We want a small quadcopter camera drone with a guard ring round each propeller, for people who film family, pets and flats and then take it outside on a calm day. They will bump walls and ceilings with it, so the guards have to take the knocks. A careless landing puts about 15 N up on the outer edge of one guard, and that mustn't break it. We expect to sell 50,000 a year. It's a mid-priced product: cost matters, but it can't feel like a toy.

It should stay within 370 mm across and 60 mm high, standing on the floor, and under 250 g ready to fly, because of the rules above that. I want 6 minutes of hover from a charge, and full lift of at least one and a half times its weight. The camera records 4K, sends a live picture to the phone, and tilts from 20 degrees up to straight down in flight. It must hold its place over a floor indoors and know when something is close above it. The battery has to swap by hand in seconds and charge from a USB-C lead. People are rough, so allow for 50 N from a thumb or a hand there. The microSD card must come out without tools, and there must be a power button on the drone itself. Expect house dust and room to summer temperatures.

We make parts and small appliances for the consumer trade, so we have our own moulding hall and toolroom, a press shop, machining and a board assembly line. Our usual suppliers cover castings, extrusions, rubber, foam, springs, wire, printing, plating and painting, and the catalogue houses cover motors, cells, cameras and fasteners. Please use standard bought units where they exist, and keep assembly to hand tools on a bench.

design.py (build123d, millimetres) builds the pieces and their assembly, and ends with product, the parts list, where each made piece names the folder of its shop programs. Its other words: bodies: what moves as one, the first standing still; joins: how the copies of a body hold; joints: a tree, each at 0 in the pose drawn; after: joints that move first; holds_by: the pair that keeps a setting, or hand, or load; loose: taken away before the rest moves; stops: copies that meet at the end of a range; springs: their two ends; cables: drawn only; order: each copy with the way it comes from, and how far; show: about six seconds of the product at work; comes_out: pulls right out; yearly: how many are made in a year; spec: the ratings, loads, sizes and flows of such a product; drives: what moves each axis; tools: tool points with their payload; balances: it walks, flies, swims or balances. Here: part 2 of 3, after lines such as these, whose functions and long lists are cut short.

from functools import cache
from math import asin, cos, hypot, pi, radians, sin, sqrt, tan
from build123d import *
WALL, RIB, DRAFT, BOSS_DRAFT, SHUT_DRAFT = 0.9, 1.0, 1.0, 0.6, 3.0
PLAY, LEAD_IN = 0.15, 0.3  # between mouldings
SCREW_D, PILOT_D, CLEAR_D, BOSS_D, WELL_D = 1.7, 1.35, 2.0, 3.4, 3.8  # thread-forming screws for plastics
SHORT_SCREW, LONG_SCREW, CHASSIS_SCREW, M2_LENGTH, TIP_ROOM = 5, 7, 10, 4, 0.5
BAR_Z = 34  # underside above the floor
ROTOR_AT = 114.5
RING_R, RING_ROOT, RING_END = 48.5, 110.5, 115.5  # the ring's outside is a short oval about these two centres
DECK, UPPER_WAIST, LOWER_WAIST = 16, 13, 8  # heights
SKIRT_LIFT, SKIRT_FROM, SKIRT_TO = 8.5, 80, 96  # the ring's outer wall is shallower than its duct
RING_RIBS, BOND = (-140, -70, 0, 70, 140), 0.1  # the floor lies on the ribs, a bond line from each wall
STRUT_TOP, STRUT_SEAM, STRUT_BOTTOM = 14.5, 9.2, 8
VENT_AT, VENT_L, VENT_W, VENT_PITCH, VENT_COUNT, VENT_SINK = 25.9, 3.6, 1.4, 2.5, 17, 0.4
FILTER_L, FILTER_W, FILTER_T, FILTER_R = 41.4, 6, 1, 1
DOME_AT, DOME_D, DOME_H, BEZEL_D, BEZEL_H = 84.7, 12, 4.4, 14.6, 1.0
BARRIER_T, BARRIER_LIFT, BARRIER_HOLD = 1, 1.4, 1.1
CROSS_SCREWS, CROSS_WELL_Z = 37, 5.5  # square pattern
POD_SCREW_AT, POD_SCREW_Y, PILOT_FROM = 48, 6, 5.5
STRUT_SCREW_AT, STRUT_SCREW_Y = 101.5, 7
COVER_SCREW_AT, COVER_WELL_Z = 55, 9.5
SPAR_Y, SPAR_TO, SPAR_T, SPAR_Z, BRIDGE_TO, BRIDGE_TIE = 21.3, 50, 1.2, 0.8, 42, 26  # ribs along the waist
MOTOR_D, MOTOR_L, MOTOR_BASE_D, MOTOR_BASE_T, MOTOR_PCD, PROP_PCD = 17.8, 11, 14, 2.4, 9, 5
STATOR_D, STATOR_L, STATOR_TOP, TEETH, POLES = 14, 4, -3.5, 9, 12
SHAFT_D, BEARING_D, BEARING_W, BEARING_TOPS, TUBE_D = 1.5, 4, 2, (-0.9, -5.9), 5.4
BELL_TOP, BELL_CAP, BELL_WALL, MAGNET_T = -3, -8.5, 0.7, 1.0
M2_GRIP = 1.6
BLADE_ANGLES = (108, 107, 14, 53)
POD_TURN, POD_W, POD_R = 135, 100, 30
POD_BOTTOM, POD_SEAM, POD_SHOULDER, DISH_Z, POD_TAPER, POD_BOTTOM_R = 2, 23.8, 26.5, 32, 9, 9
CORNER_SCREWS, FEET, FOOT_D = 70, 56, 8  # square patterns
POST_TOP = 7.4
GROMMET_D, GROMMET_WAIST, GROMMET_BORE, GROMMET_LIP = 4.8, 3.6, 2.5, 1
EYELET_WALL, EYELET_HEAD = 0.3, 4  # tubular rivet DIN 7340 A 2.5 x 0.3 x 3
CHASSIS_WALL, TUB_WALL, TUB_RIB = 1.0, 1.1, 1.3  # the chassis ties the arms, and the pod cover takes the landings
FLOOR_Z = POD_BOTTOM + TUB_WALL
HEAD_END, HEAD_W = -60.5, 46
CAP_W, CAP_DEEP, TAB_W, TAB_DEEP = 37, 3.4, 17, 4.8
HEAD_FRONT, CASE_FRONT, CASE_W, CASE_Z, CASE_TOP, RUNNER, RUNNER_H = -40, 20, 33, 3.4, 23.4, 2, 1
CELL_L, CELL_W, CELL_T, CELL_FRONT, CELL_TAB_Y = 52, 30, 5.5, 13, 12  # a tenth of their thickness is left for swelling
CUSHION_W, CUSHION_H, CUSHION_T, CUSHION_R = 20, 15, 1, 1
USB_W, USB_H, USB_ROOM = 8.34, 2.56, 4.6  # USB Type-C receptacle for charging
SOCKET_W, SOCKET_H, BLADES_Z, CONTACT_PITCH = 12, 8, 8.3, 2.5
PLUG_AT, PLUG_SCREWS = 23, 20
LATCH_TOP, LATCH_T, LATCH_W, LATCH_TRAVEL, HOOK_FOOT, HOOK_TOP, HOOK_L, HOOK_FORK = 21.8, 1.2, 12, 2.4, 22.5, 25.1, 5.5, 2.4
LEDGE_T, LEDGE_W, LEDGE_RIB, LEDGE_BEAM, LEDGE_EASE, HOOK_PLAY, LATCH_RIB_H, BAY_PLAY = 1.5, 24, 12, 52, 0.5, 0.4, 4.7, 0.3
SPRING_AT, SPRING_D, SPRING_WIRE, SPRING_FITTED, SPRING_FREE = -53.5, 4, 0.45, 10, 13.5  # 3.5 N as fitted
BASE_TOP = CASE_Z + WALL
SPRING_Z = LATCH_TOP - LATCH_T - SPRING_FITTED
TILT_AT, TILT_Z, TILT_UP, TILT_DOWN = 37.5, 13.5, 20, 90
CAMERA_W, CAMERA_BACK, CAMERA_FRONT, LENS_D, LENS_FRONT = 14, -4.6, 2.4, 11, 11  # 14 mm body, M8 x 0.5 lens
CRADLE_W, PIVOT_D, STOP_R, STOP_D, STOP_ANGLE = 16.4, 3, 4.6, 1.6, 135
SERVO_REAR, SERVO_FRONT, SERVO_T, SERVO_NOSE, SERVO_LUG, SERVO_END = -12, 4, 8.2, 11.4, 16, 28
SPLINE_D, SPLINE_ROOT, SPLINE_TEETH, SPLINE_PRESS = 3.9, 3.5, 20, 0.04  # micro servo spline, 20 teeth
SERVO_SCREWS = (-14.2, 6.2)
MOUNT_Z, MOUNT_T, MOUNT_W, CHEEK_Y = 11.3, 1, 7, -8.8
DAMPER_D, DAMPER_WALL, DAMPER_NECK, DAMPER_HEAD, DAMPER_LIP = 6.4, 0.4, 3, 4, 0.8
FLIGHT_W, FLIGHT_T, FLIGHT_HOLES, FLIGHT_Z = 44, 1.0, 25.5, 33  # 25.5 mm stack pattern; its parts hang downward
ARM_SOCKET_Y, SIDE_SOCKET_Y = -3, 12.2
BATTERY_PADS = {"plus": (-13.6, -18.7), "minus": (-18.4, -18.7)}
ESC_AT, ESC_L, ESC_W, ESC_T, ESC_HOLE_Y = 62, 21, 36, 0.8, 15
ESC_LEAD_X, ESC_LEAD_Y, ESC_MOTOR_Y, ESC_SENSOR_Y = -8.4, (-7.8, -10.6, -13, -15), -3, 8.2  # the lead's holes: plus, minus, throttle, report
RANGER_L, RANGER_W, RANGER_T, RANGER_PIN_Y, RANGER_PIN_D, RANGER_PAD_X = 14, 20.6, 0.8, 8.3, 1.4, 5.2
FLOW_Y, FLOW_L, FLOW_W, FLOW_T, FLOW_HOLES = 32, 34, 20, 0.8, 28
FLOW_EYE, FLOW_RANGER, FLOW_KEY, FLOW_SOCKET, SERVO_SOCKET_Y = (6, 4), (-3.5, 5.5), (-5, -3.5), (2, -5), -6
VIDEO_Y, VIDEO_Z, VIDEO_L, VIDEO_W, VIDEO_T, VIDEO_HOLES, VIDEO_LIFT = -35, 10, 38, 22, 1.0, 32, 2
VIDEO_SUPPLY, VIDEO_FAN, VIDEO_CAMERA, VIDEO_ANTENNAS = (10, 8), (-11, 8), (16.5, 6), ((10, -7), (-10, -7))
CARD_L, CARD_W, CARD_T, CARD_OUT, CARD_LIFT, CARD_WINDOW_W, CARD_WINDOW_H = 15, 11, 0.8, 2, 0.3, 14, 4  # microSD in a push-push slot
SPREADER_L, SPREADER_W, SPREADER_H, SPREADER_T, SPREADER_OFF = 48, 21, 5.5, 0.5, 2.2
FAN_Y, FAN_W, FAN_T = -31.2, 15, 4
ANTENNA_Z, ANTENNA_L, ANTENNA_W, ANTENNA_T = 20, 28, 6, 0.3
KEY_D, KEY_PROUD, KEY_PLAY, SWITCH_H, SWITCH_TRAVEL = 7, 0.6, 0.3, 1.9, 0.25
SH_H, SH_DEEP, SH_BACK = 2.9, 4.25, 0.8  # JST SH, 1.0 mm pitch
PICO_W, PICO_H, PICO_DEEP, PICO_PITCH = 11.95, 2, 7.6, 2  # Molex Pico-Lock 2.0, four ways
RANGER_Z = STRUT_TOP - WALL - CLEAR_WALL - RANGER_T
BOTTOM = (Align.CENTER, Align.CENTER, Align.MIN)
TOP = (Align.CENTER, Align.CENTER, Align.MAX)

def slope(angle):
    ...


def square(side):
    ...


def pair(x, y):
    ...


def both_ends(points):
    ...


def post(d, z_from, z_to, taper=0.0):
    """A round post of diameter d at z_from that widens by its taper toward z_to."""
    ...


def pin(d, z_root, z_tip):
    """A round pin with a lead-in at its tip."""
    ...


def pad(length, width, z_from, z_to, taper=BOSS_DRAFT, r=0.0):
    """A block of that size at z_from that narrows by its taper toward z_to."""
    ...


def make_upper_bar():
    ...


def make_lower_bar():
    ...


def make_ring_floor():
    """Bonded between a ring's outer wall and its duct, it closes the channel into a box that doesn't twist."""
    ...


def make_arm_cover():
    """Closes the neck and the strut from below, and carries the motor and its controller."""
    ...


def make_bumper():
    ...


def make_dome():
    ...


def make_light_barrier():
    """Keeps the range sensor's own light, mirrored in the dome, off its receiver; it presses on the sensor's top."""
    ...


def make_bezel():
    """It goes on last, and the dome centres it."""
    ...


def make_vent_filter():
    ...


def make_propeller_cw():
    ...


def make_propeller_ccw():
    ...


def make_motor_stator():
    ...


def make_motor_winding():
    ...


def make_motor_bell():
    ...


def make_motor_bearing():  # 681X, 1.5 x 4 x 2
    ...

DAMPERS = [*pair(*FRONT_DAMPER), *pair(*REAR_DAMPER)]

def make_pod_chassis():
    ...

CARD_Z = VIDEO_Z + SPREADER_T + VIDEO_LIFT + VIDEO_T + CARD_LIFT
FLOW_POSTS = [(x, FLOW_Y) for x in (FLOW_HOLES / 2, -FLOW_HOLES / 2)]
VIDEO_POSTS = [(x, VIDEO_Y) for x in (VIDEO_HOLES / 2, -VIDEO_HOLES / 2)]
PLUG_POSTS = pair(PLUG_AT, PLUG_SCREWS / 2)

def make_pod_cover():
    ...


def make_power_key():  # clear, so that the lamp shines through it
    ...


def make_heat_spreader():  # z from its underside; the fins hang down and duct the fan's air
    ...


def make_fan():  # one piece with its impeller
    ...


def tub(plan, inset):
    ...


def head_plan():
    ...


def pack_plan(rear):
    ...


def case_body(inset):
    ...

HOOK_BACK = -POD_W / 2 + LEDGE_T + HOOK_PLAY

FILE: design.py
def case_notches():
    """Ways for the latch at the rear and the socket at the front."""
    with BuildPart() as tool:
        with Locations((HEAD_END - 1, 0)):
            add(pad(7.4, LATCH_W + 1.8, BASE_TOP - 1, LATCH_TOP, 2.3))
        with Locations((CASE_FRONT + 1, 0)):
            add(pad(6, SOCKET_W + 1, BASE_TOP - 1, BASE_TOP + SOCKET_H + USB_ROOM + PLAY, 2.2))
    return tool.part


def make_battery_case():
    with BuildPart() as case:
        add(case_body(0))
        add([tub(head_plan(), WALL), tub(pack_plan(HEAD_FRONT - WALL), WALL)], mode=Mode.SUBTRACT)  # a wall parts the latch from the cells
        add(case_notches(), mode=Mode.SUBTRACT)
        with Locations((HOOK_BACK + HOOK_L / 2, 0)):
            add(pad(HOOK_L + 1, LATCH_W - 1, LATCH_TOP, CASE_TOP + 1, 0), mode=Mode.SUBTRACT)
    return case.part


def make_battery_base():
    with BuildPart() as base:
        with BuildSketch(Plane.XY.offset(CASE_Z)):
            add(head_plan())
            with Locations(((HEAD_FRONT - 10 + CASE_FRONT) / 2, 0)):
                RectangleRounded(CASE_FRONT - HEAD_FRONT + 10, CASE_W + 2 * RUNNER, 0.6)
        extrude(amount=WALL)
        with BuildSketch(Plane.XY.offset(BASE_TOP)):  # the runners stand up beside the case's walls, which are bonded to them
            with Locations(*pair((HEAD_FRONT + BOND + CASE_FRONT) / 2, (CASE_W + RUNNER + BOND) / 2)):
                RectangleRounded(CASE_FRONT - HEAD_FRONT - BOND, RUNNER - BOND, 0.6)
        extrude(amount=RUNNER_H)
        with Locations(*pair((HEAD_END + HEAD_FRONT) / 2, HEAD_W / 2 - WALL - BOND - RIB / 2)):  # tongues, bonded inside the case
            add(pad(15, RIB, BASE_TOP, BASE_TOP + 2.5, DRAFT))
        with Locations((HEAD_FRONT - WALL - BOND - RIB / 2, 0)):
            add(pad(RIB, CASE_W, BASE_TOP, BASE_TOP + 2.5, DRAFT))
        with Locations(*pair(CASE_FRONT - WALL - BOND - RIB / 2, 9.6)):
            add(pad(RIB, 4, BASE_TOP, BASE_TOP + 2.5, DRAFT))
        with Locations((HEAD_END + RIB / 2, 0)):
            add(pad(RIB, LATCH_W - 3, BASE_TOP, BASE_TOP + LATCH_TRAVEL + 0.6, 0))
        with Locations((SPRING_AT, 0)), PolarLocations(0, 2, 0, 180):  # the spring's seat
            add(pad(SPRING_D + 1, RIB + 0.2, BASE_TOP, SPRING_Z))
            add(pad(SPRING_D - 1.3, RIB, SPRING_Z, SPRING_Z + 2.5, 0))
    return base.part


def cap_plan(inset):
    face = HEAD_END - PLAY
    with BuildSketch() as plan:
        with BuildLine():
            ends = [(face - WALL + inset, s * (CAP_W / 2 - inset)) for s in (1, -1)]
            ThreePointArc(ends[0], (face - CAP_DEEP + inset, 0), ends[1])
            Polyline(ends[0], (face + 2 * inset, ends[0][1]), (face + 2 * inset, ends[1][1]), ends[1])
        make_face()
    return plan.sketch


def make_battery_latch():
    face, under, foot = HEAD_END - PLAY, LATCH_TOP - LATCH_T, BASE_TOP + LATCH_TRAVEL
    guide = HEAD_END + WALL + 0.3
    with BuildPart() as latch:
        with BuildSketch(Plane.XY.offset(LATCH_TOP)):
            add(cap_plan(0))
        extrude(amount=foot - LATCH_TOP, taper=0.8)
        with BuildSketch(Plane.XY.offset(foot)):
            add(cap_plan(1.1))
        extrude(amount=under - foot, taper=BOSS_DRAFT, mode=Mode.SUBTRACT)
        with Locations((face - TAB_DEEP / 2, 0)):  # the thumb's tab
            add(pad(TAB_DEEP, TAB_W, under, LATCH_TOP + 1, 0, 0.6))
        with Locations((face - 1, 0, under)):  # from here on
            Box(HOOK_BACK + HOOK_L - face + 1, LATCH_W, LATCH_T, align=(Align.MIN, Align.CENTER, Align.MIN))
        with Locations(*pair(face - 1.1, TAB_W / 2)):  # these bear on the case when the pack is pulled
            add(pad(2.2, 1.6, LATCH_TOP, foot))
        with Locations((guide + 0.6, 0)):
            add(pad(1.2, LATCH_W + 6, LATCH_TOP, foot))
        with Locations(*pair((face - 2.6 + guide + 0.6) / 2, LATCH_W / 2 - 0.6)):
            add(pad(guide + 0.6 - face + 2.6, 1.2, LATCH_TOP, foot))
        with Locations(*pair((guide + 0.6 + HOOK_BACK + HOOK_L) / 2, LATCH_W / 2 - 0.6)):  # ribs that carry the hook
            add(pad(HOOK_BACK + HOOK_L - guide - 0.6, 1.2, LATCH_TOP, LATCH_TOP - LATCH_RIB_H))
        with BuildSketch(Plane.XZ):
            Polygon((HOOK_BACK, LATCH_TOP), (HOOK_BACK + HOOK_L, LATCH_TOP), (HOOK_BACK + HOOK_L - 0.05, HOOK_FOOT),
                    (HOOK_BACK + 0.55, HOOK_TOP), (HOOK_BACK + 0.05, HOOK_TOP), align=None)
        extrude(amount=LATCH_W / 2 - 1, both=True)
        with Locations((HOOK_BACK + HOOK_L / 2, 0)):  # the hook straddles the ledge's middle rib
            add(pad(HOOK_L + 2, HOOK_FORK, HOOK_TOP + 0.5, POD_SEAM - 0.8), mode=Mode.SUBTRACT)
        with Locations((SPRING_AT, 0)):
            add(pin(SPRING_D - 1.2, under, under - 2))
    return latch.part


def make_latch_spring():  # a coil spring, drawn as its fitted envelope
    with BuildPart() as spring:
        Cylinder(SPRING_D / 2, SPRING_FITTED, align=BOTTOM)
        Cylinder(SPRING_D / 2 - SPRING_WIRE, SPRING_FITTED, align=BOTTOM, mode=Mode.SUBTRACT)
    return spring.part


def make_cells():
    with BuildPart() as cells:
        with BuildSketch(Plane.YZ.offset(CELL_FRONT)):
            with Locations((0, BASE_TOP + 1.5 * CELL_T)):
                Rectangle(CELL_W - 1.6, 2 * CELL_T)
                with GridLocations(0, CELL_T, 1, 3):
                    RectangleRounded(CELL_W, CELL_T, 1.4)
        extrude(amount=-CELL_L)
    return cells.part


def make_cell_cushion():  # at each end of the cells
    with BuildPart() as foam:
        with BuildSketch():
            RectangleRounded(CUSHION_H, CUSHION_W, CUSHION_R)
        extrude(amount=CUSHION_T)
    return foam.part


def make_battery_socket():  # on the pack's protection board
    back = CELL_FRONT + CUSHION_T
    with BuildPart() as socket:
        with Locations((back, 0, BASE_TOP)):
            Box(1.2, CELL_W - 2, 3 * CELL_T - 1, align=(Align.MIN, Align.CENTER, Align.MIN))
            Box(CASE_FRONT - back - WALL - 0.3, SOCKET_W + 2, SOCKET_H, align=(Align.MIN, Align.CENTER, Align.MIN))
            Box(CASE_FRONT - back - 0.2, SOCKET_W - 0.4, SOCKET_H + USB_ROOM, align=(Align.MIN, Align.CENTER, Align.MIN))
        with Locations((CASE_FRONT, 0, BLADES_Z)), GridLocations(0, CONTACT_PITCH, 1, 4):
            Box(9, 0.6, 5, mode=Mode.SUBTRACT)
        with BuildSketch(Plane.YZ.offset(CASE_FRONT)):
            with Locations((0, BASE_TOP + SOCKET_H + USB_ROOM / 2)):
                SlotOverall(USB_W, USB_H)
                Rectangle(6.7, 0.7, mode=Mode.SUBTRACT)
        extrude(amount=-5, mode=Mode.SUBTRACT)
    return socket.part


def make_battery_plug():
    with BuildPart() as plug:
        with Locations((0, 0, BLADES_Z - POST_TOP)):
            Box(5, SOCKET_W + 2, SOCKET_H - 1)
            with Locations((-4.5, 0)), GridLocations(0, CONTACT_PITCH, 1, 4):
                Box(5, 0.5, 4)
        with BuildSketch():
            SlotCenterToCenter(PLUG_SCREWS, 5, rotation=90)
            with Locations(*pair(0, PLUG_SCREWS / 2)):
                Circle(CLEAR_D / 2, mode=Mode.SUBTRACT)
        extrude(amount=1.2)
    return plug.part


# ---------------------------------------------------------------- camera

def across(y):
    """A sketch plane square to the tilt axis; it extrudes toward +y, and its own y is down."""
    return Plane(origin=(0, y, 0), x_dir=(1, 0, 0), z_dir=(0, 1, 0))


def spline_plan(play):
    radii = (SPLINE_D / 2 + play, SPLINE_ROOT / 2 + play)
    with BuildSketch() as plan:
        Polygon(*[(radii[k % 2] * cos(k * pi / SPLINE_TEETH), radii[k % 2] * sin(k * pi / SPLINE_TEETH)) for k in range(2 * SPLINE_TEETH)], align=None)
    return plan.sketch


def pivot_plan():
    """The pivot's hole in the cheek, and the slot whose ends stop the cradle's peg."""
    with BuildSketch() as plan:
        Circle(PIVOT_D / 2 + PLAY)
        SlotArc(CenterArc((0, 0), STOP_R, STOP_ANGLE - TILT_UP - 1, TILT_UP + TILT_DOWN + 2, mode=Mode.PRIVATE), STOP_D + 0.4)
    return plan.sketch


def make_camera_mount():
    cheek_t = 1.5
    post_y = (SERVO_NOSE - 0.4 + SERVO_LUG) / 2
    with BuildPart() as mount:
        with BuildSketch(Plane.XY.offset(MOUNT_Z)):
            front, other_front, rear, other_rear = DAMPERS
            for start, end in ((rear, front), (front, other_front), (other_front, other_rear)):
                SlotCenterPoint(((start[0] + end[0]) / 2, (start[1] + end[1]) / 2), end, MOUNT_W)
            with Locations((0, CHEEK_Y - cheek_t / 2)):
                RectangleRounded(16, 3, 1)
            with Locations((sum(SERVO_SCREWS) / 2, post_y)):
                RectangleRounded(SERVO_SCREWS[1] - SERVO_SCREWS[0] + 4.6, 5.6, 0.5)
            with Locations(*DAMPERS):
                Circle(DAMPER_NECK / 2, mode=Mode.SUBTRACT)
        extrude(amount=MOUNT_T)
        with Locations((0, CHEEK_Y - cheek_t / 2 + 0.1)):
            add(pad(15, cheek_t, MOUNT_Z, -7))
        with Locations(*[(x, post_y) for x in SERVO_SCREWS]):
            add(pad(4.1, SERVO_LUG - SERVO_NOSE + 0.56, MOUNT_Z, -2.2))
            add(pad(2.1, 3.1, MOUNT_Z + MOUNT_T, 2, r=0.4), mode=Mode.SUBTRACT)
        with BuildSketch(across(CHEEK_Y + 1)):
            add(pivot_plan())
        extrude(amount=-4, mode=Mode.SUBTRACT)
        with BuildSketch(across(SERVO_LUG + 1)):
            with Locations(*[(x, 0) for x in SERVO_SCREWS]):
                Circle(PILOT_D / 2)
        extrude(amount=-7, mode=Mode.SUBTRACT)
    return mount.part


def make_camera_cradle():
    half = CRADLE_W / 2
    with BuildPart() as cradle:
        with BuildSketch(Plane.YZ.offset(CAMERA_BACK)):
            RectangleRounded(CRADLE_W + 0.1, CRADLE_W + 0.1, 1.5)
        extrude(amount=CAMERA_FRONT + 1 - CAMERA_BACK, taper=BOSS_DRAFT)
        with BuildSketch(across(half - 0.4)):
            Circle(3)
        extrude(amount=SERVO_NOSE - 0.2 - half + 0.4)
        with BuildSketch(across(0.4 - half)):
            Circle(PIVOT_D / 2 + 0.9)
        extrude(amount=CHEEK_Y + PLAY + half - 0.4)
        with Locations(across(0)):
            add(pin(PIVOT_D, 0.4 - half, -half - 2.2))
            with PolarLocations(STOP_R, 1, STOP_ANGLE):
                add(pin(STOP_D, 0.4 - half, -half - 2.2))
            add(post(SPLINE_ROOT - 0.2, SERVO_NOSE - 0.2 - 2 * LEAD_IN, SERVO_NOSE, 35), mode=Mode.SUBTRACT)
        with BuildSketch(across(half + 0.2)):
            add(spline_plan(-SPLINE_PRESS / 2))
        extrude(amount=4, mode=Mode.SUBTRACT)
        with BuildSketch(Plane.YZ.offset(CAMERA_BACK)):
            RectangleRounded(CAMERA_W + 0.3, CAMERA_W + 0.3, 0.6)
        extrude(amount=CAMERA_FRONT - CAMERA_BACK, taper=BOSS_DRAFT, mode=Mode.SUBTRACT)
        Cylinder(LENS_D / 2 + 0.2, 2 * LENS_FRONT, rotation=(0, 90, 0), mode=Mode.SUBTRACT)
    return cradle.part


def make_damper():  # z from the mount's top; a hollow ball with a neck and a head at each end
    height, top = (z - TILT_Z - MOUNT_Z - MOUNT_T for z in (DISH_Z - CHASSIS_WALL, DISH_Z))
    neck, head, ball, bore = DAMPER_NECK / 2, DAMPER_HEAD / 2, DAMPER_D / 2, DAMPER_NECK / 2 - DAMPER_WALL
    with BuildPart() as damper:
        with BuildSketch(Plane.XZ):
            with BuildLine():
                Polyline((bore, DAMPER_WALL), (bore, -MOUNT_T - DAMPER_LIP), (neck, -MOUNT_T - DAMPER_LIP), (head, -MOUNT_T - DAMPER_LIP / 2),
                         (head, -MOUNT_T), (neck, -MOUNT_T), (neck, 0), (head, 0))
                ThreePointArc((head, 0), (ball, height / 2), (head, height))
                Polyline((head, height), (neck, height), (neck, top), (head, top), (head, top + DAMPER_LIP / 2),
                         (neck, top + DAMPER_LIP), (bore, top + DAMPER_LIP), (bore, height - DAMPER_WALL), (head - 0.2, height - DAMPER_WALL))
                ThreePointArc((head - 0.2, height - DAMPER_WALL), (ball - DAMPER_WALL, height / 2), (head - 0.2, DAMPER_WALL))
                Line((head - 0.2, DAMPER_WALL), (bore, DAMPER_WALL))
            make_face()
        revolve(axis=Axis.Z)
    return damper.part


def make_camera():
    with BuildPart() as camera:
        with BuildSketch(Plane.YZ.offset(CAMERA_BACK)):
            RectangleRounded(CAMERA_W, CAMERA_W, 1)
        extrude(amount=CAMERA_FRONT - CAMERA_BACK)
        with BuildSketch(Plane.XY):
            Polygon((0, 0), (LENS_FRONT - 0.2, 0), (LENS_FRONT - 0.4, 2), (LENS_FRONT - 1, 3.6), (LENS_FRONT, 4.6), (LENS_FRONT, LENS_D / 2 - 0.4),
                    (LENS_FRONT - 0.4, LENS_D / 2), (LENS_FRONT - 4.5, LENS_D / 2), (LENS_FRONT - 5.5, 4), (0, 4), align=None)
        revolve(axis=Axis.X)
    return camera.part


def make_servo_case():
    middle = (SERVO_REAR + SERVO_FRONT) / 2
    with BuildPart() as servo:
        with BuildSketch(across(SERVO_NOSE + 2)):
            with Locations((middle, 0)):
                RectangleRounded(SERVO_FRONT - SERVO_REAR, SERVO_T, 0.8)
        extrude(amount=SERVO_END - SERVO_NOSE - 2)
        with BuildSketch(across(SERVO_NOSE)):
            Circle(SERVO_FRONT - 0.2)
            with Locations((-4.5, 0)):
                Circle(2.2)
        extrude(amount=2)
        with BuildSketch(across(SERVO_LUG)):
            with Locations((middle, 0)):
                RectangleRounded(SERVO_SCREWS[1] - SERVO_SCREWS[0] + 4, 6, 1)
            with Locations(*[(x, 0) for x in SERVO_SCREWS]):
                Circle(CLEAR_D / 2, mode=Mode.SUBTRACT)
        extrude(amount=1)
        with BuildSketch(across(SERVO_NOSE)):
            Circle(SPLINE_D / 2 + 0.04)
        extrude(amount=4, mode=Mode.SUBTRACT)
    return servo.part


def make_servo_output():
    with BuildPart() as shaft:
        with BuildSketch(across(CRADLE_W / 2 + 0.2)):
            add(spline_plan(0))
        extrude(amount=SERVO_NOSE - CRADLE_W / 2 - 0.2)
        with BuildSketch(across(SERVO_NOSE)):
            Circle(SPLINE_D / 2)
        extrude(amount=3.95)
    return shaft.part


# ---------------------------------------------------------------- boards and small parts

def bare_board(length, width, thickness, corner_r, holes, hole_d):
    with BuildPart() as board:
        with BuildSketch():
            RectangleRounded(length, width, corner_r)
            with Locations(*holes):
                Circle(hole_d / 2, mode=Mode.SUBTRACT)
        extrude(amount=thickness)
    return board.part


FLIGHT_BOARD = (FLIGHT_W, FLIGHT_W, FLIGHT_T, 3, square(FLIGHT_HOLES), GROMMET_WAIST)
ESC_BOARD = (ESC_L, ESC_W, ESC_T, 2, pair(0, ESC_HOLE_Y), 2.1)
DOME_BOARD = (RANGER_L, RANGER_W, RANGER_T, 2, pair(0, RANGER_PIN_Y), RANGER_PIN_D + 2 * PLAY)
FLOW_BOARD = (FLOW_L, FLOW_W, FLOW_T, 1.5, both_ends([(FLOW_HOLES / 2, 0)]), 2.1)


def make_flight_board():
    return bare_board(*FLIGHT_BOARD)


def make_speed_controller():
    return bare_board(*ESC_BOARD)


def make_dome_board():
    return bare_board(*DOME_BOARD)


def make_downward_board():
    return bare_board(*FLOW_BOARD)


def make_video_board():
    holes = both_ends([(VIDEO_HOLES / 2, 0)])
    with BuildPart() as board:
        add(bare_board(VIDEO_L, VIDEO_W, VIDEO_T, 1.5, holes, CLEAR_D))
        Box(22, 17, VIDEO_LIFT, align=TOP)  # processor under its shield and thermal paste
        with Locations(*holes):
            Cylinder(2, VIDEO_LIFT, align=TOP)
            Cylinder(CLEAR_D / 2, VIDEO_LIFT, align=TOP, mode=Mode.SUBTRACT)
        for (x, y), length, width, height in (((0, 7), 11, 7, 1.6), ((0, -4), 13, 14, 1.4), (VIDEO_SUPPLY, 6, 3, 4.3), (VIDEO_FAN, 4, 3, 4.3), (VIDEO_CAMERA, 4, 7, 1.6),
                                              *[(spot, 2.6, 2.6, 1.3) for spot in VIDEO_ANTENNAS]):
            with Locations((x, y, VIDEO_T)):  # radio, card slot, and the sockets for supply, fan, camera and antennas
                Box(length, width, height, align=BOTTOM)
        with Locations((0, -VIDEO_W / 2 - CARD_OUT, VIDEO_T + CARD_LIFT)):
            Box(CARD_W + 0.2, CARD_L, CARD_T + 0.1, align=(Align.CENTER, Align.MIN, Align.MIN), mode=Mode.SUBTRACT)
    return board.part


def make_memory_card():
    with BuildPart() as card:
        Box(CARD_W, CARD_L, CARD_T, align=(Align.CENTER, Align.MIN, Align.MIN))
    return card.part


def sh_socket(ways):
    """JST SH side-entry socket with its plug; the mouth is at x = 0 and faces +x."""
    with BuildPart() as socket:
        Box(SH_DEEP, ways + 2, SH_H, align=(Align.MAX, Align.CENTER, Align.MIN))
        with Locations((0, 0, SH_H / 2)):
            Box(1, ways + 1, SH_H - 0.6, align=(Align.MIN, Align.CENTER, Align.CENTER))
    return socket.part


def make_socket_3():
    return sh_socket(3)


def make_socket_4():
    return sh_socket(4)


def make_socket_12():
    return sh_socket(12)


def make_power_socket():
    """With its latched plug; the mouth is at x = 0 and faces +x."""
    with BuildPart() as socket:
        Box(PICO_DEEP, PICO_W, PICO_H, align=(Align.MAX, Align.CENTER, Align.MIN))
        with Locations((0, 0, PICO_H / 2)):
            Box(0.8, 4 * PICO_PITCH + 0.4, PICO_H - 0.2, align=(Align.MIN, Align.CENTER, Align.CENTER))
    return socket.part


def make_upright_socket():
    with BuildPart() as socket:
        Box(12 + 2, SH_H, SH_DEEP, align=BOTTOM)
        Box(12 + 1, SH_H - 0.6, SH_DEEP + 1, align=BOTTOM)
    return socket.part


def make_flow_sensor():
    with BuildPart() as sensor:
        Box(6, 6, 1.2, align=BOTTOM)
        Cylinder(2.6, POST_TOP - FLOOR_Z, align=BOTTOM)
    return sensor.part


def make_power_switch():
    with BuildPart() as switch:
        Box(4.2, 2.8, SWITCH_H - 0.5, align=TOP)
        Cylinder(0.8, SWITCH_H, align=TOP)
    return switch.part


def make_antenna():
    with BuildPart() as film:
        Box(ANTENNA_L, ANTENNA_W, ANTENNA_T, align=TOP)
    return film.part


def make_eyelet():  # the screw clamps it, so that the grommet keeps its squeeze
    with BuildPart() as eyelet:
        add(post(GROMMET_BORE, -GROMMET_LIP, FLIGHT_T + GROMMET_LIP))
        add(post(EYELET_HEAD, -GROMMET_LIP, -GROMMET_LIP - EYELET_WALL))
        Cylinder(GROMMET_BORE / 2 - EYELET_WALL, 10, mode=Mode.SUBTRACT)
    return eyelet.part


def make_grommet():  # drawn as fitted, its lips squeezed by a fifth
    with BuildPart() as grommet:
        add(post(GROMMET_WAIST, 0, FLIGHT_T))
        add(post(GROMMET_D, 0, -GROMMET_LIP))
        add(post(GROMMET_D, FLIGHT_T, FLIGHT_T + GROMMET_LIP))
        Cylinder(GROMMET_BORE / 2, 10, mode=Mode.SUBTRACT)
    return grommet.part


def make_foot():
    with BuildPart() as foot:
        Cone(FOOT_D * 0.42, FOOT_D / 2, POD_BOTTOM, align=TOP)
    return foot.part


def pan_screw(d, length, head_d, head_h, point):
    with BuildPart() as screw:
        with BuildSketch(Plane.XZ):
            Polygon((0, -length), (point[0] / 2, -length), (d / 2, point[1] - length), (d / 2, 0), (head_d / 2, 0), (head_d / 2, head_h / 2),
                    (head_d / 3, head_h), (0, head_h), align=None)
        revolve(axis=Axis.Z)
        with Locations((0, 0, head_h)), PolarLocations(0, 2, 0, 180):
            Box(head_d / 2, d / 4, head_h / 2, align=TOP, mode=Mode.SUBTRACT)
    return screw.part


def make_short_screw():
    return pan_screw(SCREW_D, SHORT_SCREW, 3.2, 1.4, (0.3, 1.36))


def make_long_screw():
    return pan_screw(SCREW_D, LONG_SCREW, 3.2, 1.4, (0.3, 1.36))


def make_chassis_screw():
    return pan_screw(SCREW_D, CHASSIS_SCREW, 3.2, 1.4, (0.3, 1.36))


def make_m2_screw():
    return pan_screw(2, M2_LENGTH, 4, 1.6, (1.5, 0.24))


# ---------------------------------------------------------------- places

FLIP = Rot(180, 0, 0)
ARMS = [Pos(0, 0, BAR_Z) * Rot(0, 0, 90 * k) for k in range(4)]
MOTORS = [arm * Pos(ROTOR_AT, 0, STRUT_BOTTOM) for arm in ARMS]
ROTORS = [motor * Rot(0, 0, angle - 90 * k) for k, (motor, angle) in enumerate(zip(MOTORS, BLADE_ANGLES))]
PROPS = [rotor * Pos(0, 0, -MOTOR_L) for rotor in ROTORS]
ESCS = [arm * Pos(ESC_AT, 0, STRUT_SEAM - ESC_T) for arm in ARMS]
POD = Rot(0, 0, POD_TURN)
TILT = POD * Pos(TILT_AT, 0, TILT_Z)
FLOW = POD * Pos(0, FLOW_Y, POST_TOP)
VIDEO = POD * Pos(0, VIDEO_Y, VIDEO_Z + SPREADER_T + VIDEO_LIFT)
CARD = POD * Pos(0, VIDEO_Y - VIDEO_W / 2 - CARD_OUT, CARD_Z)
FAN = POD * Pos(0, FAN_Y, FLOOR_Z)
ANTENNAS = [POD * Rot(0, 0, turn) * Pos(0, POD_W / 2 - TUB_WALL - (POD_SEAM - ANTENNA_Z) * slope(POD_TAPER), ANTENNA_Z) * Rot(-90 - POD_TAPER, 0, 0) for turn in (0, 180)]


def flight_socket(k, y):
    """A socket under the flight board, at the edge toward arm k."""
    return Rot(0, 0, 90 * k) * Pos(FLIGHT_W / 2 - SH_BACK, y, FLIGHT_Z) * FLIP


ESC_MOTOR = Pos(ESC_L / 2 - SH_BACK, ESC_MOTOR_Y, ESC_T)
ESC_SENSOR = Pos(ESC_L / 2 - SH_BACK, ESC_SENSOR_Y, ESC_T)
SERVO_SOCKET = FLOW * Pos(FLOW_L / 2 - SH_BACK, SERVO_SOCKET_Y, FLOW_T)

if __name__ == "__main__":
    arm_cover, bumper, dome, bezel, vent_filter = make_arm_cover(), make_bumper(), make_dome(), make_bezel(), make_vent_filter()
    stator, winding, bell, bearing = make_motor_stator(), make_motor_winding(), make_motor_bell(), make_motor_bearing()
    propeller_cw, propeller_ccw = make_propeller_cw(), make_propeller_ccw()
    esc, dome_board, power_socket, socket_4 = make_speed_controller(), make_dome_board(), make_power_socket(), make_socket_4()
    short_screw, long_screw, chassis_screw, m2_screw = make_short_screw(), make_long_screw(), make_chassis_screw(), make_m2_screw()
    antenna, grommet, eyelet, foot, barrier = make_antenna(), make_grommet(), make_eyelet(), make_foot(), make_light_barrier()
    ring_floor, damper, cushion = make_ring_floor(), make_damper(), make_cell_cushion()
    assembly = Compound(children=[
        ARMS[0] * make_lower_bar(),  # Lower bar-1
        ARMS[1] * make_upper_bar(),  # Upper bar-1
        *[Pos(x, y, BAR_Z + CROSS_WELL_Z - WALL) * FLIP * short_screw for x, y in square(CROSS_SCREWS)],  # Crossing screw
        *[arm * Pos((RING_ROOT + RING_END) / 2, 0) * Rot(0, 0, side) * bumper for arm in ARMS for side in (0, 180)],  # Bumper
        *[arm * Pos(0, 0, SKIRT_LIFT) * ring_floor for arm in ARMS],  # Ring floor
        *[arm * Pos(DOME_AT, 0, STRUT_TOP - WALL) * dome for arm in ARMS],  # Dome window
        *[arm * Pos(DOME_AT, 0, STRUT_TOP) * bezel for arm in ARMS],  # Bezel
        *[arm * Pos(DOME_AT - BARRIER_T / 2, 0, STRUT_TOP - WALL) * Rot(0, 90, 90) * barrier for arm in ARMS],  # Light barrier
        *[arm * Pos(DOME_AT, 0, RANGER_Z) * dome_board for arm in ARMS],  # Dome board
        *[arm * Pos(VENT_AT, 0, LOWER_WAIST - WALL - VENT_SINK - FILTER_T) * vent_filter for arm in ARMS[::2]],  # Vent filter
        *[arm * arm_cover for arm in ARMS],  # Arm cover
        *[arm * Pos(x, y, STRUT_BOTTOM) * FLIP * short_screw for arm in ARMS for x, y in pair(STRUT_SCREW_AT, STRUT_SCREW_Y)],  # Strut screw
        *[arm * Pos(x, y, COVER_WELL_Z - WALL) * FLIP * short_screw for arm in ARMS for x, y in pair(COVER_SCREW_AT, SPAR_Y)],  # Cover screw
        *[motor * stator for motor in MOTORS],  # Motor stator
        *[motor * winding for motor in MOTORS],  # Motor winding
        *[motor * Pos(0, 0, z) * bearing for motor in MOTORS for z in BEARING_TOPS],  # Motor bearing
        *[rotor * bell for rotor in ROTORS],  # Motor rotor
        *[motor * Rot(0, 0, 45 + 90 * k) * Pos(MOTOR_PCD / 2, 0, M2_GRIP) * m2_screw for motor in MOTORS for k in range(4)],  # Motor screw
        *[prop * propeller_cw for prop in PROPS[::2]],  # Propeller CW
        *[prop * propeller_ccw for prop in PROPS[1::2]],  # Propeller CCW
        *[prop * Pos(s * PROP_PCD / 2, 0, -M2_GRIP) * FLIP * m2_screw for prop in PROPS for s in (1, -1)],  # Propeller screw
        *[place * esc for place in ESCS],  # Speed controller
        *[place * Pos(x, y, ESC_T) * short_screw for place in ESCS for x, y in pair(0, ESC_HOLE_Y)],  # Controller screw
        *[place * ESC_MOTOR * power_socket for place in ESCS],  # Power socket
        *[place * ESC_SENSOR * socket_4 for place in ESCS],  # Socket 4-way
        POD * make_pod_chassis(),  # Pod chassis-1
        *[arm * Pos(x, y, -CHASSIS_WALL) * FLIP * chassis_screw for arm in ARMS for x, y in pair(POD_SCREW_AT, POD_SCREW_Y)],  # Chassis screw
        Pos(0, 0, FLIGHT_Z + FLIGHT_T) * FLIP * make_flight_board(),  # Flight board-1
        *[flight_socket(k, ARM_SOCKET_Y) * power_socket for k in range(4)],  # Power socket
        flight_socket(0, SIDE_SOCKET_Y) * socket_4,  # Socket 4-way-5

        flight_socket(2, SIDE_SOCKET_Y) * make_socket_12(),  # Socket 12-way-1
        *[Pos(x, y, FLIGHT_Z) * grommet for x, y in square(FLIGHT_HOLES)],  # Grommet
        *[Pos(x, y, FLIGHT_Z) * eyelet for x, y in square(FLIGHT_HOLES)],  # Eyelet
        *[Pos(x, y, FLIGHT_Z - GROMMET_LIP - EYELET_WALL) * FLIP * long_screw for x, y in square(FLIGHT_HOLES)],  # Grommet screw
        TILT * make_camera_mount(),  # Camera mount-1
        *[TILT * Pos(x, y, MOUNT_Z + MOUNT_T) * damper for x, y in DAMPERS],  # Damper
        TILT * make_servo_case(),  # Tilt servo-1
        TILT * make_servo_output(),  # Tilt servo output-1
        *[TILT * Pos(x, SERVO_LUG + 1, 0) * Rot(-90, 0, 0) * short_screw for x in SERVO_SCREWS],  # Servo screw
        TILT * make_camera_cradle(),  # Camera cradle-1
        TILT * make_camera(),  # Camera-1
        POD * make_pod_cover(),  # Pod cover-1
        *[POD * Pos(x, y, POD_SEAM - WALL) * FLIP * short_screw for x, y in square(CORNER_SCREWS)],  # Pod screw
        *[POD * Pos(x, y, POD_BOTTOM) * foot for x, y in square(FEET)],  # Foot
        *[place * antenna for place in ANTENNAS],  # Antenna
        FAN * make_fan(),  # Fan-1
        POD * Pos(0, VIDEO_Y + SPREADER_OFF, VIDEO_Z) * make_heat_spreader(),  # Heat spreader-1
        VIDEO * make_video_board(),  # Video board-1
        CARD * make_memory_card(),  # Memory card-1
        *[VIDEO * Pos(x, 0, VIDEO_T) * long_screw for x, _ in VIDEO_POSTS],  # Video board screw
        FLOW * Pos(0, 0, FLOW_T) * FLIP * make_downward_board(),  # Downward board-1
        FLOW * Pos(*FLOW_EYE) * FLIP * make_flow_sensor(),  # Flow sensor-1
        FLOW * Pos(*FLOW_KEY) * make_power_switch(),  # Power switch-1
        FLOW * Pos(*FLOW_SOCKET, FLOW_T) * make_upright_socket(),  # Upright socket-1
        SERVO_SOCKET * make_socket_3(),  # Socket 3-way-1
        FLOW * Pos(*FLOW_KEY, FLOOR_Z - POST_TOP) * make_power_key(),  # Power key-1
        *[FLOW * Pos(x, 0, FLOW_T) * short_screw for x, _ in FLOW_POSTS],  # Downward board screw
        POD * Pos(PLUG_AT, 0, POST_TOP) * make_battery_plug(),  # Battery plug-1
        *[POD * Pos(x, y, POST_TOP + 1.2) * short_screw for x, y in PLUG_POSTS],  # Plug screw
        POD * make_battery_base(),  # Battery base-1
        POD * make_battery_case(),  # Battery case-1
        POD * make_cells(),  # Battery cells-1
        *[POD * Pos(x, 0, BASE_TOP + 1.5 * CELL_T) * Rot(0, 90, 0) * cushion for x in (CELL_FRONT, CELL_FRONT - CELL_L - CUSHION_T)],  # Cell cushion
        POD * make_battery_socket(),  # Battery socket-1
        POD * make_battery_latch(),  # Battery latch-1
        POD * Pos(SPRING_AT, 0, SPRING_Z) * make_latch_spring(),  # Latch spring-1
    ])


# ---------------------------------------------------------------- product

def at(place, x=0.0, y=0.0, z=0.0):
    return [round(v, 3) for v in (place * Pos(x, y, z)).position]


def way(place, x, y, z):
    return [round(v, 5) for v in ((place * Pos(x, y, z)).position - place.position).normalized()]


def through(place, point, heading, body="frame"):
    return [body, at(place, *point), way(place, *heading)]


def copies(name, first, last=None):
    """Copies 1 to first, or first to last."""
    return [f"{name}-{n}" for n in (range(first, last + 1) if last else range(1, first + 1))]


def loop(*points):
    """Slack in the pod: its cover opens like a book about the front edge, and is plugged in as it lies open."""
    return [through(POD, point, heading) for point, heading in points]


def cable(d, colour, *points):
    return {"d": d, "finish": f"{colour} rubber", "through": list(points)}


def made(folder, material, finish):
    return {"folder": folder, "material": material, "finish": finish}


def tapped(x, y, z_from, z_to):
    return {"male": False, "d": 2, "pitch": 0.4, "from": [x, y, z_from], "to": [x, y, z_to]}


WHITE, GREY, DARK, RED = "#e4e3e8 plastic", "#6f6d7b plastic", "#3c3b42 plastic", "#c42a1c plastic"
MOTOR = "brushless outrunner motor 1404, 4000 KV, 11.1 V, 5 A, short shaft"
SERVO = "micro servo 2 g with potentiometer, 5 V"
PACK = "LiPo battery 3S 11.1 V 0.65 Ah 30C with protection board, thermistor, blade socket and USB-C charger"
SHORT, LONG, M2 = ({"bought": name} for name in (f"TAPPING {SCREW_D}x{SHORT_SCREW}", f"TAPPING {SCREW_D}x{LONG_SCREW}", f"ISO7045 M2x{M2_LENGTH}"))
BARS = ["Lower bar-1", "Upper bar-1"] * 2
PROPELLERS = ["Propeller CW-1", "Propeller CCW-1", "Propeller CW-2", "Propeller CCW-2"]
UP, DOWN, IN, OUT, WORLD = [0, 0, 1], [0, 0, -1], (-1, 0, 0), (1, 0, 0), Location()
BACKWARD, LEFT = way(POD, -1, 0, 0), way(POD, 0, 1, 0)
MOTOR_HOLE = MOTOR_PCD / 2 * sin(radians(45))
MOUTH = (1, 0, SH_H / 2)


def pico(pin):
    """Where the wire of way 0 to 3 leaves its plug."""
    return 0.8, (pin - 1.5) * PICO_PITCH, PICO_H / 2


def arm_cables(k):
    arm, board = ARMS[k], ESCS[k]
    phases = [cable(0.9, "black", through(MOTORS[k], (-MOTOR_BASE_D / 2, i, -MOTOR_BASE_T / 2), IN), through(arm, (STRUT_SCREW_AT - 5.5, i, STRUT_SEAM + 0.8), IN),
                    through(arm, (DOME_AT - 2, 1.2 * i - 2, STRUT_SEAM + 0.7), IN), through(board * ESC_MOTOR, pico(pin), IN)) for i, pin in zip((-1, 0, 1), (0, 1, 3))]
    lead = [cable(d, colour, through(board, (ESC_LEAD_X, y, ESC_T + 0.7), IN),  # a bow of slack lets the arm's cover come off
                  *[through(arm, point, heading) for point, heading in (((47, y / 2 - 7.5, z / 2 + 3.5), (-1, 0, -0.5)), ((41.5, -3, z), (0, 1, 0)), ((41.5, 9, z), (0, 1, 0)),
                                                                        ((36.5, 14, z), IN), ((31, 8.5, z - 0.6), (-0.1, -1, -0.2)))],
                  through(flight_socket(k, ARM_SOCKET_Y), pico(pin), IN))
            for d, colour, y, z, pin in zip((1.3, 1.3, 0.8, 0.8), ("red", "black", "white", "yellow"), ESC_LEAD_Y, (1.5, 2.9, 4, 4.9), (0, 3, 1, 2))]
    sensor = cable(1.2, "grey", through(board * ESC_SENSOR, MOUTH, OUT), through(arm, (DOME_AT + 7, ESC_SENSOR_Y + 0.6, RANGER_Z - 0.9), OUT),
                   through(arm, (DOME_AT + 13, 4.5, RANGER_Z), (0, -1, 0)), through(arm, (DOME_AT + RANGER_PAD_X, 3, RANGER_Z - 0.6), (-1, 0.4, 0)))
    return [*phases, *lead, sensor]


def arm_steps(k):
    n = k + 1
    motor = [f"Motor stator-{n}", f"Motor winding-{n}", *copies("Motor bearing", 2 * n - 1, 2 * n), f"Motor rotor-{n}"]
    return [
        {"group": f"controller {n}", "steps": [{"put": [f"Speed controller-{n}"]}, {"put": [f"Power socket-{n}", f"Socket 4-way-{n}"], "from": UP, "travel": 10}]},
        {"group": f"arm {n}", "steps": [
            {"put": [f"Arm cover-{n}"]}, {"put": motor, "from": DOWN, "travel": 20},
            {"put": copies("Motor screw", 4 * n - 3, 4 * n), "from": UP, "travel": 10},
            {"put": [f"@controller {n}"], "from": UP, "travel": 15},
            {"put": copies("Controller screw", 2 * n - 1, 2 * n), "from": UP, "travel": 10}]},
        {"put": [f"@arm {n}"], "from": DOWN, "travel": 30},
        {"put": [*copies("Strut screw", 2 * n - 1, 2 * n), *copies("Cover screw", 2 * n - 1, 2 * n)], "from": DOWN, "travel": 15}]


product = {
    "name": "Camera quadcopter drone with four guard rings",
    "yearly": 50000,
    "pieces": {
        "Lower bar": made("lower_bar", "ASA", WHITE),
        "Upper bar": made("upper_bar", "ASA", WHITE),
        "Ring floor": made("ring_floor", "ASA", WHITE),
        "Arm cover": made("arm_cover", "PC-ABS", WHITE),
        "Bumper": made("bumper", "PC-ABS", RED),
        "Dome window": made("dome", "PC", "#0c0c10 plastic"),  # black to the eye, clear to infrared
        "Bezel": made("bezel", "ABS", "chrome"),
        "Light barrier": made("light_barrier", "foam", "black foam"),
        "Vent filter": made("vent_filter", "foam", "black foam"),
        "Propeller CW": made("propeller_cw", "PA6", WHITE),
        "Propeller CCW": made("propeller_ccw", "PA6", WHITE),
        "Pod chassis": made("pod_chassis", "ABS", GREY),
        "Pod cover": made("pod_cover", "ABS", GREY),
        "Camera mount": made("camera_mount", "PC-ABS", DARK),
        "Camera cradle": made("camera_cradle", "PC-ABS", DARK),
        "Power key": made("power_key", "silicone", "clear"),
        "Heat spreader": made("heat_spreader", "aluminium 5052-H32", "aluminium"),
        "Battery case": made("battery_case", "PC-ABS V0", DARK),
        "Battery base": made("battery_base", "PC-ABS V0", DARK),
        "Battery latch": made("battery_latch", "PC", RED),
        "Cell cushion": made("cell_cushion", "foam", "black foam"),
        "Latch spring": made("latch_spring", "stainless steel 304", "stainless steel"),
        "Flight board": made("flight_board", "FR4", "green"),
        "Speed controller": made("speed_controller", "FR4", "green"),
        "Dome board": made("dome_board", "FR4", "green"),
        "Downward board": made("downward_board", "FR4", "green"),
        # Each part of a bought unit has its main material and its own grams, and each socket is one piece with its plug
        "Motor stator": {"bought": MOTOR, "material": "steel", "finish": "blackened steel", "grams": 3.1,
                         "threads": [tapped(x, y, 0, -MOTOR_BASE_T) for x, y in square(2 * MOTOR_HOLE)]},
        "Motor winding": {"bought": MOTOR, "material": "copper", "finish": "copper", "grams": 1.4},
        "Motor bearing": {"bought": MOTOR, "material": "steel", "finish": "steel", "grams": 0.1},
        "Motor rotor": {"bought": MOTOR, "material": "steel", "finish": "aluminium", "grams": 3.8,
                        "threads": [tapped(s * PROP_PCD / 2, 0, -MOTOR_L, BELL_CAP) for s in (1, -1)]},
        "Tilt servo": {"bought": SERVO, "material": "ABS", "finish": "black plastic", "grams": 1.9},
        "Tilt servo output": {"bought": SERVO, "material": "acetal (POM)", "finish": "white plastic", "grams": 0.1},
        "Camera": {"bought": "4K camera head 14 x 14 with M8 lens, 80 degrees diagonal", "material": "ABS", "finish": "black plastic", "grams": 3.2},
        "Video board": {"bought": "circuit board, 4K recorder and Wi-Fi video link, 5 V 2 W", "material": "FR4", "finish": "#1c2a44 plastic", "grams": 4.5},
        "Memory card": {"bought": "microSD card", "material": "PC", "finish": "black plastic", "grams": 0.25},
        "Fan": {"bought": "fan 15 x 15 x 4, 5 V 0.25 W, 15 l/min", "material": "PBT-GF30", "finish": "black plastic", "grams": 1.3},
        "Antenna": {"bought": "2.4 GHz film antenna with coaxial lead", "material": "PET", "finish": "black plastic", "grams": 0.2},
        "Flow sensor": {"bought": "PMW3901 optical flow sensor with lens", "material": "PC", "finish": "black plastic", "grams": 0.2},
        "Power switch": {"bought": "tactile switch KMR2", "material": "PA6", "finish": "steel", "grams": 0.05},
        "Power socket": {"bought": "Molex Pico-Lock 2.0 4-way socket with plug, 5 A", "material": "PA6", "finish": "black plastic", "grams": 0.35},
        "Socket 3-way": {"bought": "JST SH 3-way socket with plug", "material": "PA6", "finish": "#efe9d8 plastic", "grams": 0.08},
        "Socket 4-way": {"bought": "JST SH 4-way socket with plug", "material": "PA6", "finish": "#efe9d8 plastic", "grams": 0.1},
        "Socket 12-way": {"bought": "JST SH 12-way socket with plug", "material": "PA6", "finish": "#efe9d8 plastic", "grams": 0.25},
        "Upright socket": {"bought": "JST SH 12-way top-entry socket with plug", "material": "PA6", "finish": "#efe9d8 plastic", "grams": 0.25},
        "Battery cells": {"bought": PACK, "material": "aluminium", "finish": "aluminium", "grams": 45},
        "Battery socket": {"bought": PACK, "material": "PA6", "finish": "black plastic", "grams": 2},
        "Battery plug": {"bought": "battery blade connector, 4 blades, 20 A", "material": "PA6", "finish": "black plastic", "grams": 0.9},
        "Grommet": {"bought": "silicone damping grommet, bore 2.5, for a 3.6 hole in 1 mm", "material": "silicone", "finish": "blue rubber", "grams": 0.04},
        "Damper": {"bought": "hollow silicone gimbal damper ball 6.4, 30 Shore A, for 3 holes", "material": "silicone", "finish": "black rubber", "grams": 0.07},
        "Eyelet": {"bought": "tubular rivet DIN 7340 A 2.5 x 0.3 x 3, used as a sleeve", "material": "brass C260", "finish": "brass", "grams": 0.07},
        "Foot": {"bought": f"FOOT {FOOT_D}x{POD_BOTTOM}"},
        **dict.fromkeys(("Crossing screw", "Strut screw", "Cover screw", "Controller screw", "Servo screw", "Pod screw", "Downward board screw", "Plug screw"), SHORT),
        "Chassis screw": {"bought": f"TAPPING {SCREW_D}x{CHASSIS_SCREW}"},
        **dict.fromkeys(("Grommet screw", "Video board screw"), LONG),
        **dict.fromkeys(("Motor screw", "Propeller screw"), M2),  # ordered with a nylon locking patch, which the name leaves out
    },
    "bodies": {
        "frame": ["Lower bar-1"],
        **{f"rotor {n}": [f"Motor rotor-{n}", PROPELLERS[n - 1], *copies("Propeller screw", 2 * n - 1, 2 * n)] for n in range(1, 5)},
        "camera": ["Camera cradle-1", "Camera-1", "Tilt servo output-1"],
        "battery": ["Battery base-1", "Battery case-1", "Battery cells-1", *copies("Cell cushion", 2), "Battery socket-1", "Latch spring-1"],
        "latch": ["Battery latch-1"],
        "key": ["Power key-1"],
        "card": ["Memory card-1"],
    },
    "joins": [
        *[[f"Bumper-{2 * k + n}", bar, "glue"] for k, bar in enumerate(BARS) for n in (1, 2)],
        *[[f"{name}-{k + 1}", bar, "glue"] for k, bar in enumerate(BARS) for name in ("Ring floor", "Dome window", "Bezel")],
        *[[f"{name}-{n}", f"Dome window-{n}", "glue"] for name in ("Light barrier", "Dome board") for n in range(1, 5)],  # the board by a ring of tape that peels
        *[[f"Vent filter-{n}", BARS[0], "glue"] for n in (1, 2)],
        *[[prop, f"Motor rotor-{n}", "press"] for n, prop in enumerate(PROPELLERS, 1)],  # on the shaft, which centres it; its two screws drive it
        *[[f"{name}-{n}", f"Speed controller-{n}", "solder"] for name in ("Power socket", "Socket 4-way") for n in range(1, 5)],
        *[[name, "Flight board-1", "solder"] for name in (*copies("Power socket", 5, 8), "Socket 4-way-5", "Socket 12-way-1")],
        *[[name, "Downward board-1", "solder"] for name in ("Flow sensor-1", "Power switch-1", "Upright socket-1", "Socket 3-way-1")],
        *[[name, "Pod cover-1", "glue"] for name in (*copies("Foot", 4), *copies("Antenna", 2), "Fan-1")],
        ["Camera-1", "Camera cradle-1", "glue"], ["Tilt servo output-1", "Camera cradle-1", "press"],  # on its spline; the cheek keeps the cradle on
        *[[name, "Battery cells-1", "glue"] for name in copies("Cell cushion", 2)], *[[name, "Battery base-1", "glue"] for name in ("Battery cells-1", "Battery socket-1")],
        ["Battery case-1", "Battery base-1", "glue"],  # on its rim, and lapped by the runners and tongues
    ],
    "joints": [
        *[{"name": f"rotor {k + 1}", "type": "hinge", "on": "frame", "moves": f"rotor {k + 1}", "at": at(MOTORS[k], z=STATOR_TOP), "axis": UP if k % 2 else DOWN} for k in range(4)],
        {"name": "camera tilt", "type": "hinge", "on": "frame", "moves": "camera", "at": at(TILT), "axis": LEFT, "range": [-TILT_UP, TILT_DOWN]},
        {"name": "battery", "type": "slide", "on": "frame", "moves": "battery", "at": at(POD, 0, 0, BASE_TOP), "axis": BACKWARD, "range": [0, 75],
         "after": {"latch": LATCH_TRAVEL}, "comes_out": True, "holds_by": ["Battery latch-1", "Pod chassis-1"]},
        {"name": "latch", "type": "slide", "on": "battery", "moves": "latch", "at": at(POD, HEAD_END, 0, TILT_Z), "axis": DOWN, "range": [0, LATCH_TRAVEL]},
        {"name": "power key", "type": "slide", "on": "frame", "moves": "key", "at": at(FLOW, *FLOW_KEY, FLOOR_Z - POST_TOP), "axis": UP, "range": [0, KEY_PLAY + SWITCH_TRAVEL]},
        {"name": "memory card", "type": "slide", "on": "frame", "moves": "card", "at": at(CARD), "axis": way(POD, 0, -1, 0), "range": [0, CARD_L + 2], "loose": True},
    ],
    "stops": [
        {"joint": "latch", "at": 0, "between": ["Battery latch-1", "Battery case-1"]},
        {"joint": "latch", "at": LATCH_TRAVEL, "between": ["Battery latch-1", "Battery base-1"]},
        {"joint": "power key", "at": 0, "between": ["Power key-1", "Pod cover-1"]},
        {"joint": "power key", "at": KEY_PLAY + SWITCH_TRAVEL, "between": ["Power key-1", "Power switch-1"]},
        {"joint": "battery", "at": 0, "between": ["Battery base-1", "Pod cover-1"]},
    ],
    "springs": [{"copy": "Latch spring-1", "from": ["battery", at(POD, SPRING_AT, 0, SPRING_Z)], "to": ["latch", at(POD, SPRING_AT, 0, SPRING_Z + SPRING_FITTED)]}],
    "drives": [
        *[{"joint": f"rotor {n}", "by": [f"Motor stator-{n}", f"Motor rotor-{n}"], "rated": 0.005, "peak": 0.0078, "speed": 38000 * 6, "brake": False} for n in range(1, 5)],
        {"joint": "camera tilt", "by": ["Tilt servo-1", "Tilt servo output-1"], "rated": 0.008, "peak": 0.02, "speed": 60, "brake": False},
    ],
    "tools": [{"on": "Camera-1", "at": at(TILT, LENS_FRONT - 0.2), "payload_kg": 0}],
    "balances": True,
    # Rails: battery 11.1 V, 5.4 A in hover and 15 A at peak, through the blade plug and the flight board's own 18 AWG pigtail to its main switch (a 60 A MOSFET);
    #   behind that, 5 V 2 A from a step-down converter (video board, fan, camera, servo, downward board) and 3.3 V 0.6 A from a regulator (controller, gyroscope, barometer).
    # Rotors 1 to 4: a speed controller in each arm (six MOSFETs, held to 3.5 A by its shunt, with a lamp). Its pigtail (a 22 AWG pair, throttle and report) and the
    #   motor's three 26 AWG phases each end in a latched plug. Position comes from the back-EMF, braking is electrical. All pigtails are soldered on the bench.
    # Dome range sensors: 3.3 V from the converter on the arm's speed controller, and its I2C bus, by a 4-core pigtail with a plug.
    # Downward board (flow and range sensors, power switch, lamp): 12-core lead; its own regulators give 3.3 V and 1.8 V. Tilt servo: 3-core lead to the downward board.
    # Video board: 5 V and serial line by a 4-core lead; micro-coaxial lead to the camera; a coaxial lead to each antenna; 5 V to the fan.
    # Stop: the radio's stop command or a press on the key disarms the controllers. Held for two seconds, the key opens the main switch without any firmware,
    #   which cuts the drives and every rail; switched off, the drone draws 6 uA.
    # Signal leads of several cores are drawn as one strand, or as three
    "cables": [
        *[lead for k in range(4) for lead in arm_cables(k)],
        *[cable(1.8, colour, through(POD, (PLUG_AT, y, BLADES_Z + SOCKET_H / 2 - 0.5), UP),
                *loop(((x, y - 7, 18), (0, -1, 0)), ((x - 4, -31, 17.5), (0, -1, 0)), ((x - 4, -37, 23), UP), ((x - 4, -31, 28.5), (0, 1, 0)), ((x - 1, y - 9, 27), (0.2, 1, 0))),
                through(WORLD, (BATTERY_PADS[pole][0], -BATTERY_PADS[pole][1], FLIGHT_Z), UP))
          for pole, colour, x, y in (("plus", "red", PLUG_AT - 1.4, -CONTACT_PITCH), ("minus", "black", PLUG_AT + 0.8, CONTACT_PITCH))],
        *[cable(1.3, colour, *[through(POD, (x, s * CELL_TAB_Y, BASE_TOP + 1.5 * CELL_T), OUT, "battery") for x in (CELL_FRONT, CELL_FRONT + CUSHION_T)]) for colour, s in (("red", -1), ("black", 1))],
        *[cable(0.8, colour, through(flight_socket(2, SIDE_SOCKET_Y), (1, s, SH_H / 2), OUT),
                *loop(((12, 34, 27 + s / 2), (0, 1, -0.4)), ((3, 42, 25 + s / 2), IN), ((-17, 41, 25 + s / 2), IN), ((-28, 31, 24 + s / 2), (0, -1, 0)),
                      ((-20, 23, 22 + s / 2), OUT), ((s - 4, 26, 20 + s / 2), OUT)),
                through(FLOW, (FLOW_SOCKET[0] + s, FLOW_SOCKET[1], FLOW_T + SH_DEEP + 1), DOWN)) for colour, s in (("red", -2), ("grey", 0), ("black", 2))],
        *[cable(0.8, colour, through(flight_socket(0, SIDE_SOCKET_Y), (1, s, SH_H / 2), OUT),
                *loop(((-15, -35, 27 + s), (-1, -1, -0.3)), ((-28, -32, 26 + s), (-0.5, 1, 0)), ((-25, -21, 26 + s), OUT), ((-10, -32, 25 + s), (1, -1, 0)),
                      ((2, -42, 25 + s), OUT), ((10 + s, -33, 24 + s), (0, 1, 0))),
                through(VIDEO, (VIDEO_SUPPLY[0] + s, VIDEO_SUPPLY[1], VIDEO_T + 4.3), DOWN)) for colour, s in (("red", -1), ("white", 0), ("black", 1))],
        *[cable(0.6, colour, through(FAN, (-FAN_W / 2, 4.5 + s, FAN_T - 1), IN), *loop(((-23, s - 27, 6), IN), ((-28, s - 27, 11), UP), ((-16, s - 27, 21.5), OUT)),
                through(VIDEO, (VIDEO_FAN[0], VIDEO_FAN[1] + s, VIDEO_T + 4.3), DOWN)) for colour, s in (("red", 0.5), ("black", -0.5))],
        cable(1, "orange", through(TILT, (SERVO_REAR, SERVO_END - 2, 0), IN),
              *loop(((12, 35, 17), (-1, 0.5, 0)), ((-4, 36, 16), IN), ((-8, 40, 14), (0, 1, -0.3)), ((-2, 44, 13), OUT), ((16, 42, 12), (1, -0.4, 0)), ((22.5, 31, 10), (0, -1, 0))),
              through(SERVO_SOCKET, MOUTH, IN)),
        cable(1, "black", through(TILT, (CAMERA_BACK, 0, 0), IN, "camera"), through(TILT, (-10, -5, 2), (-0.1, -1, 0.2)), through(TILT, (-10, -18, 3), (0, -1, 0)),
              *loop(((27, -36, 20), (0, -1, 0)), ((26, -41, 16), DOWN), ((25.5, -34, 13), (0, 1, 0))), through(VIDEO, (VIDEO_CAMERA[0] + 2, VIDEO_CAMERA[1], VIDEO_T + 0.8), IN)),
        cable(0.8, "black", through(ANTENNAS[0], (10, 0, -ANTENNA_T - 0.4), (0.5, 0, -1)),
              *loop(((24, 41, 16), (0.6, -0.4, -0.7)), ((27.5, 30, 4.2), (0, -1, 0)), ((27.5, -28, 4.2), (0, -1, 0)), ((27.5, -39, 10), (0, -0.4, 1)), ((16, -43, 20), IN)),
              through(VIDEO, (*VIDEO_ANTENNAS[0], VIDEO_T + 1.3), DOWN)),
        cable(0.8, "black", through(ANTENNAS[1], (0, 0, -ANTENNA_T - 0.4), (0.5, 0, -1)), *loop(((-6, -42.5, 19.5), IN)), through(VIDEO, (*VIDEO_ANTENNAS[1], VIDEO_T + 1.3), DOWN)),
    ],
    "order": [
        {"put": ["Lower bar-1"]},
        {"put": ["Upper bar-1"], "from": UP, "travel": 20},
        {"put": copies("Crossing screw", 4), "from": DOWN, "travel": 15},
        *[{"put": [f"Bumper-{2 * k + n}"], "from": way(ARMS[k], 0, s, 0), "travel": 10} for k in range(4) for n, s in ((1, 1), (2, -1))],
        {"put": [*copies("Ring floor", 4), *copies("Dome window", 4), *copies("Vent filter", 2)], "from": DOWN, "travel": 25},
        {"put": copies("Bezel", 4), "from": UP, "travel": 10},
        {"put": copies("Light barrier", 4), "from": DOWN, "travel": 20},
        {"put": copies("Dome board", 4), "from": DOWN, "travel": 20},
        *[step for k in range(4) for step in arm_steps(k)],
        {"group": "mount", "steps": [{"put": ["Camera mount-1"]}, {"put": copies("Damper", 4), "from": UP, "travel": 6}]},  # dampers are pulled through their holes
        {"group": "chassis", "steps": [{"put": ["Pod chassis-1"]}, {"put": ["@mount"], "from": DOWN, "travel": 20}]},
        {"put": ["@chassis"], "from": DOWN, "travel": 25},
        {"put": copies("Chassis screw", 8), "from": DOWN, "travel": 20},
        {"group": "flight board", "steps": [
            {"put": ["Flight board-1"]},
            {"put": [*copies("Power socket", 5, 8), "Socket 4-way-5", "Socket 12-way-1"], "from": DOWN, "travel": 10},
            {"put": copies("Grommet", 4), "from": UP, "travel": 6}, {"put": copies("Eyelet", 4), "from": DOWN, "travel": 6}]},  # grommets are pulled through their holes
        {"put": ["@flight board"], "from": DOWN, "travel": 30},
        {"put": copies("Grommet screw", 4), "from": DOWN, "travel": 20},
        {"group": "camera", "steps": [
            {"put": ["Camera cradle-1"]}, {"put": ["Camera-1"], "from": BACKWARD, "travel": 20},
            {"put": ["Tilt servo-1", "Tilt servo output-1"], "from": LEFT, "travel": 10}]},
        {"put": ["@camera"], "path": [[2.2 * v for v in LEFT], [0, 0, -25]]},
        {"put": copies("Servo screw", 2), "from": LEFT, "travel": 20},
        {"group": "downward board", "steps": [
            {"put": ["Downward board-1"]}, {"put": ["Flow sensor-1", "Power switch-1"], "from": DOWN, "travel": 10},
            {"put": ["Upright socket-1", "Socket 3-way-1"], "from": UP, "travel": 10}]},
        {"group": "cells", "steps": [
            {"put": ["Battery base-1"]}, {"put": ["Battery cells-1", "Battery socket-1"], "from": UP, "travel": 20},
            {"put": copies("Cell cushion", 2), "from": UP, "travel": 20},
            {"put": ["Latch spring-1"], "from": UP, "travel": 15}]},
        {"group": "battery", "steps": [
            {"put": ["Battery case-1"]}, {"put": ["Battery latch-1"], "from": DOWN, "travel": 25}, {"put": ["@cells"], "from": DOWN, "travel": 25}]},
